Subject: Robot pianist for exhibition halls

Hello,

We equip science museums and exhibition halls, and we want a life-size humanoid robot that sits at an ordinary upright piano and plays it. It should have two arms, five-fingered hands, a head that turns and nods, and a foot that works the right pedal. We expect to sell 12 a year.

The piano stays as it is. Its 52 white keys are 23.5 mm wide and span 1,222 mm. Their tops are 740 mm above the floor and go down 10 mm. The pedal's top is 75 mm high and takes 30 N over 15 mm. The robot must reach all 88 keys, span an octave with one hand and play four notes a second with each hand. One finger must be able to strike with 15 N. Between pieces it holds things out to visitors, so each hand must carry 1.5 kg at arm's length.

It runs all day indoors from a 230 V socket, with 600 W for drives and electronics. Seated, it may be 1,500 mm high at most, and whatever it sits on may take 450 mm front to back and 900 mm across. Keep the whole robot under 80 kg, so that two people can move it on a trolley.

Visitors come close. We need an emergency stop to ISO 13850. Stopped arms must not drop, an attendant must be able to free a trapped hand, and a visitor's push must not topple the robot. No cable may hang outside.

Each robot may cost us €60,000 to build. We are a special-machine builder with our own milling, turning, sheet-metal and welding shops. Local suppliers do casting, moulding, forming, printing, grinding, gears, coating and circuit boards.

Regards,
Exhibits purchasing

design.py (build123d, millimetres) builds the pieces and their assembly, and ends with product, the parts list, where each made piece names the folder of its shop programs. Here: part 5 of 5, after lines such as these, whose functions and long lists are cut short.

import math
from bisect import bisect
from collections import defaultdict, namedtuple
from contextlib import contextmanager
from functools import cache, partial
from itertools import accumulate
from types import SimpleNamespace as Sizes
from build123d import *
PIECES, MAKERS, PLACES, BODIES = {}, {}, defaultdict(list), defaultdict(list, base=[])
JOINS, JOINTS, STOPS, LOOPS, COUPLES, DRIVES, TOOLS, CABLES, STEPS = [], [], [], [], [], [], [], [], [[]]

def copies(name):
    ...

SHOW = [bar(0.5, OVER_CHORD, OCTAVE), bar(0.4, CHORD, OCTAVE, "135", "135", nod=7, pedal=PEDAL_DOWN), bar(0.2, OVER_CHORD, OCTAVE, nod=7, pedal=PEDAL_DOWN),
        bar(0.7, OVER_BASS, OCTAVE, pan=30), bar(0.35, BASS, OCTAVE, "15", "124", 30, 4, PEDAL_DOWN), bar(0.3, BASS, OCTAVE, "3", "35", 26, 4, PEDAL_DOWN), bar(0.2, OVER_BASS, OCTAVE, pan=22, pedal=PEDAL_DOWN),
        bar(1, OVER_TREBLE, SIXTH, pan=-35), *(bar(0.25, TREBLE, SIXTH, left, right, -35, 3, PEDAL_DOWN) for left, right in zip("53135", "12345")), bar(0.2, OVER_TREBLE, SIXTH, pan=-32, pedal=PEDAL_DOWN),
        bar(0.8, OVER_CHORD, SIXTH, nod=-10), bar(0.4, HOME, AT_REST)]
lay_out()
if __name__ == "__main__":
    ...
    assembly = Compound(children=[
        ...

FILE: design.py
        *copies("Clamp ring 17"),  # Clamp ring 17
        *copies("Lip seal 17"),  # Lip seal 17
        *copies("Screw M2.5x50"),  # Screw M2.5x50
        *copies("Brake"),  # Brake
        *copies("Brake disc"),  # Brake disc
        *copies("Motor encoder ring 12"),  # Motor encoder ring 12
        *copies("Output encoder ring 12"),  # Output encoder ring 12
        *copies("Spacer 2x4"),  # Spacer 2x4
        *copies("Driver board 43"),  # Driver board 43
        *copies("Cable bush 12"),  # Cable bush 12
        *copies("Screw M2x20"),  # Screw M2x20
        *copies("Screw M3x55"),  # Screw M3x55
        *copies("Stand-off 80"),  # Stand-off 80
        *copies("Rubber washer"),  # Rubber washer
        *copies("Stand-off 53"),  # Stand-off 53
        *copies("Back shell"),  # Back shell
        *copies("Vent"),  # Vent
        *copies("Countersunk screw M4x12"),  # Countersunk screw M4x12
        *copies("Shoulder tee"),  # Shoulder tee
        *copies("Screw M4x10"),  # Screw M4x10
        *copies("Cable grommet"),  # Cable grommet
        *copies("Window edging"),  # Window edging
        *copies("Spacer 2x5"),  # Spacer 2x5
        *copies("Lid 17"),  # Lid 17
        *copies("Countersunk screw M2x25"),  # Countersunk screw M2x25
        *copies("Shoulder drum cover"),  # Shoulder drum cover
        *copies("Screw M2x6"),  # Screw M2x6
        *copies("Upper arm driven arm"),  # Upper arm driven arm
        *copies("Countersunk screw M4x10"),  # Countersunk screw M4x10
        *copies("Slot grommet 6.6"),  # Slot grommet 6.6
        *copies("Upper arm idle arm"),  # Upper arm idle arm
        *copies("Bearing 6703 inner ring"),  # Bearing 6703 inner ring
        *copies("Bearing 6703 outer ring"),  # Bearing 6703 outer ring
        *copies("Motor case 14"),  # Motor case 14
        *copies("Stator 14"),  # Stator 14
        *copies("Rotor shaft 14"),  # Rotor shaft 14
        *copies("Rotor 14"),  # Rotor 14
        *copies("Bearing plate 14"),  # Bearing plate 14
        *copies("Circular spline 14"),  # Circular spline 14
        *copies("Screw M2.5x16"),  # Screw M2.5x16
        *copies("Wave generator 14"),  # Wave generator 14
        *copies("Gear case 14"),  # Gear case 14
        *copies("Roller bearing 14 outer ring"),  # Roller bearing 14 outer ring
        *copies("Roller bearing 14 inner ring"),  # Roller bearing 14 inner ring
        *copies("Output flange 14"),  # Output flange 14
        *copies("Clamp washer 14"),  # Clamp washer 14
        *copies("Flexspline 14"),  # Flexspline 14
        *copies("Cable tube 14"),  # Cable tube 14
        *copies("Clamp ring 14"),  # Clamp ring 14
        *copies("Lip seal 14"),  # Lip seal 14
        *copies("Screw M2.5x45"),  # Screw M2.5x45
        *copies("Shoulder cap"),  # Shoulder cap
        *copies("Upper arm cover"),  # Upper arm cover
        *copies("Elbow tee"),  # Elbow tee
        *copies("Screw M3x10"),  # Screw M3x10
        *copies("Lid 14"),  # Lid 14
        *copies("Elbow drum cover"),  # Elbow drum cover
        *copies("Forearm driven arm"),  # Forearm driven arm
        *copies("Countersunk screw M3x8"),  # Countersunk screw M3x8
        *copies("Forearm idle arm"),  # Forearm idle arm
        *copies("Motor case 11"),  # Motor case 11
        *copies("Stator 11"),  # Stator 11
        *copies("Wave spring 15"),  # Wave spring 15
        *copies("Rotor shaft 11"),  # Rotor shaft 11
        *copies("Rotor 11"),  # Rotor 11
        *copies("Bearing 6700 inner ring"),  # Bearing 6700 inner ring
        *copies("Bearing 6700 outer ring"),  # Bearing 6700 outer ring
        *copies("Bearing plate 11"),  # Bearing plate 11
        *copies("Circular spline 11"),  # Circular spline 11
        *copies("Screw M2x14"),  # Screw M2x14
        *copies("Wave generator 11"),  # Wave generator 11
        *copies("Gear case 11"),  # Gear case 11
        *copies("Roller bearing 11 outer ring"),  # Roller bearing 11 outer ring
        *copies("Roller bearing 11 inner ring"),  # Roller bearing 11 inner ring
        *copies("Output flange 11"),  # Output flange 11
        *copies("Clamp washer 11"),  # Clamp washer 11
        *copies("Flexspline 11"),  # Flexspline 11
        *copies("Cable tube 11"),  # Cable tube 11
        *copies("V-ring 6"),  # V-ring 6
        *copies("Dowel 2.5x8"),  # Dowel 2.5x8
        *copies("Clamp ring 11"),  # Clamp ring 11
        *copies("Lip seal 11"),  # Lip seal 11
        *copies("Screw M2.5x40"),  # Screw M2.5x40
        *copies("Motor encoder ring 10"),  # Motor encoder ring 10
        *copies("Output encoder ring 10"),  # Output encoder ring 10
        *copies("Spacer 2x6"),  # Spacer 2x6
        *copies("Driver board 34"),  # Driver board 34
        *copies("Cable bush 10"),  # Cable bush 10
        *copies("Screw M2x12"),  # Screw M2x12
        *copies("Elbow cap"),  # Elbow cap
        *copies("Forearm cover"),  # Forearm cover
        *copies("Wrist tee"),  # Wrist tee
        *copies("Screw M2.5x10"),  # Screw M2.5x10
        *copies("Lid 11"),  # Lid 11
        *copies("Countersunk screw M2x18"),  # Countersunk screw M2x18
        *copies("Wrist drum cover"),  # Wrist drum cover
        *copies("Wrist driven arm"),  # Wrist driven arm
        *copies("Countersunk screw M2.5x8"),  # Countersunk screw M2.5x8
        *copies("Slot grommet 5.2"),  # Slot grommet 5.2
        *copies("Wrist idle arm"),  # Wrist idle arm
        *copies("Wrist cap"),  # Wrist cap
        *copies("Wrist cover"),  # Wrist cover
        *copies("Spread bush"),  # Spread bush
        *copies("Cuff tee"),  # Cuff tee
        *copies("Pitch actuator"),  # Pitch actuator
        *copies("Pitch actuator output"),  # Pitch actuator output
        *copies("Screw M2x8"),  # Screw M2x8
        *copies("Cuff"),  # Cuff
        *copies("Palm block"),  # Palm block
        *copies("Palm plate"),  # Palm plate
        *copies("Screw M2.5x6"),  # Screw M2.5x6
        *copies("Knuckle post"),  # Knuckle post
        *copies("Cradle"),  # Cradle
        *copies("Worm wheel"),  # Worm wheel
        *copies("Knuckle bush"),  # Knuckle bush
        *copies("Thrust ball"),  # Thrust ball
        *copies("Finger motor"),  # Finger motor
        *copies("Finger motor shaft"),  # Finger motor shaft
        *copies("Worm"),  # Worm
        *copies("Set screw M2.5x2.5"),  # Set screw M2.5x2.5
        *copies("Finger link"),  # Finger link
        *copies("Dowel 2x8"),  # Dowel 2x8
        *copies("Distal link"),  # Distal link
        *copies("Grooved pin 2x8"),  # Grooved pin 2x8
        *copies("Proximal link"),  # Proximal link
        *copies("Drive pin"),  # Drive pin
        *copies("Grooved pin 3x14"),  # Grooved pin 3x14
        *copies("Fingertip"),  # Fingertip
        *copies("Knuckle bridge"),  # Knuckle bridge
        *copies("Countersunk screw M2.5x6"),  # Countersunk screw M2.5x6
        *copies("Countersunk screw M2x5"),  # Countersunk screw M2x5
        *copies("Spread servo"),  # Spread servo
        *copies("Spread servo shaft"),  # Spread servo shaft
        *copies("Hand board"),  # Hand board
        *copies("Thumb bracket"),  # Thumb bracket
        *copies("Thumb housing"),  # Thumb housing
        *copies("Thumb servo"),  # Thumb servo
        *copies("Thumb servo shaft"),  # Thumb servo shaft
        *copies("Trunnion"),  # Trunnion
        *copies("Thumb cradle"),  # Thumb cradle
        *copies("Left back shell"),  # Left back shell
        *copies("Left palm shell"),  # Left palm shell
        *copies("Right back shell"),  # Right back shell
        *copies("Right palm shell"),  # Right palm shell
        *copies("Stand-off 75"),  # Stand-off 75
        *copies("Stand-off 34"),  # Stand-off 34
        *copies("Chest shell"),  # Chest shell
        *copies("Left collar"),  # Left collar
        *copies("Right collar"),  # Right collar
        *copies("Neck"),  # Neck
        *copies("Face frame"),  # Face frame
        *copies("Screw M3x8"),  # Screw M3x8
        *copies("Camera"),  # Camera
        *copies("Left skull"),  # Left skull
        *copies("Tapping screw 2.9x13"),  # Tapping screw 2.9x13
        *copies("Right skull"),  # Right skull
        *copies("Magnet"),  # Magnet
        *copies("Visor"),  # Visor
        *copies("Hip pad"),  # Hip pad
        *copies("Thigh tube"),  # Thigh tube
        *copies("Hip block"),  # Hip block
        *copies("Shin tube"),  # Shin tube
        *copies("Shin plate"),  # Shin plate
        *copies("Dowel 6x16"),  # Dowel 6x16
        *copies("Ankle spacer"),  # Ankle spacer
        *copies("Screw M4x16"),  # Screw M4x16
        *copies("Stand-off 20"),  # Stand-off 20
        *copies("Stand-off 11"),  # Stand-off 11
        *copies("Right half of shin"),  # Right half of shin
        *copies("Left half of shin"),  # Left half of shin
        *copies("Stand-off 26"),  # Stand-off 26
        *copies("Right half of thigh"),  # Right half of thigh
        *copies("Inner hip disc"),  # Inner hip disc
        *copies("Knee disc"),  # Knee disc
        *copies("Left half of thigh"),  # Left half of thigh
        *copies("Hip disc"),  # Hip disc
        *copies("Foot"),  # Foot
        *copies("Screw M4x12"),  # Screw M4x12
        *copies("Ankle disc"),  # Ankle disc
        *copies("Left sole"),  # Left sole
        *copies("Screw M6x20"),  # Screw M6x20
        *copies("Lead guard"),  # Lead guard
        *copies("Ankle actuator"),  # Ankle actuator
        *copies("Ankle actuator output"),  # Ankle actuator output
        *copies("Right sole"),  # Right sole
        *copies("Earth washer"),  # Earth washer
        *copies("Earth nut"),  # Earth nut
        *copies("Mains inlet"),  # Mains inlet
        *copies("Stop button"),  # Stop button
        *copies("Panel nut M22"),  # Panel nut M22
        *copies("Reset button"),  # Reset button
        *copies("Release button"),  # Release button
        *copies("Guard socket"),  # Guard socket
        *copies("Network socket"),  # Network socket
        *copies("Fan"),  # Fan
        *copies("Tapping screw 4.8x13"),  # Tapping screw 4.8x13
        *copies("Tray"),  # Tray
        *copies("Power supply"),  # Power supply
        *copies("Screw M4x6"),  # Screw M4x6
        *copies("Converter"),  # Converter
        *copies("Contactor"),  # Contactor
        *copies("Inrush limiter"),  # Inrush limiter
        *copies("Release converter"),  # Release converter
        *copies("Pedal fuse"),  # Pedal fuse
        *copies("Safety relay"),  # Safety relay
        *copies("Shunt regulator"),  # Shunt regulator
        *copies("Computer"),  # Computer
        *copies("Tapping screw 4.2x9.5"),  # Tapping screw 4.2x9.5
        *copies("Door panel"),  # Door panel
    ])

    product = {
        "name": "Piano-playing humanoid robot",
        "yearly": 12,
        "pieces": PIECES,
        "bodies": dict(BODIES),
        "joins": JOINS,
        "joints": JOINTS,
        "stops": STOPS,
        "loops": LOOPS,
        "couples": COUPLES,
        "drives": DRIVES,
        "tools": TOOLS,
        # Rails. Mains, 230 V 3 A: inlet with switch and fuse -> power supply; the earth goes to studs on box, tray and door.
        # 48 V 12.5 A: power supply -> two contactors in series -> inrush limiter (3.2 A at most while the capacitors fill) -> shunt regulator, pedal fuse -> ankle actuator, and the trunk -> hub board (a 5 A fuse an arm).
        #   From the hub one bundle an arm (48 V on 0.5 mm2 PTFE wire, and a CAN FD pair) runs from driver board to driver board through the hollow shafts, to the hand board:
        #   each length is soldered into its module on the bench and ends in a keyed plug of 6.5 A, 250 V.
        #   Each driver board feeds its motor (three phases) and brake (two leads) and reads its two encoder rings.
        #   The hand board makes 12 V 5 A for five strike motors, each limited to 1 A, and 7.4 V 3.5 A for five spread servos; it passes 48 V and CAN to the pitch actuator.
        #   It reads each strike motor's encoder and current, and zeroes each finger at a fifth of its torque against the heels' stop.
        # 24 V 4 A: converter -> computer, fan, lamp and safety relay -> trunk -> hub board (3 A fuse) -> the two neck servos. The camera takes 5 V from the computer's USB.
        # Stop: two channels through the button and the guard socket (for the attendant's stop on a lead, or an area scanner) -> safety relay. Its instant contact has the computer
        #   halt every axis and lay the wrists down; 0.5 s later it cuts the neck's 24 V and drops both contactors, and the brakes close by their springs.
        #   The reset button's loop runs through both mirror contacts, so a welded contactor bars the restart.
        # Release: while an arm's button is held, 24 V -> release converter -> the 48 V rail. Those 50 W feed the drivers, and the computer has that arm's drivers open their brakes
        #   and short their motors, so the stopped arm can be lifted off by hand while the other stays braked.
        "cables": CABLES,
        "order": STEPS[0],
        "show": SHOW,
        "spec": {"grams": 69000, "volts": 230, "watts": 600,  # the mass is an estimate: figure and pedestal together
                 "loads": [{"on": "Distal link-2", "newtons": 15, "way": [0, 0, 1]}]},  # a key struck hard
    }
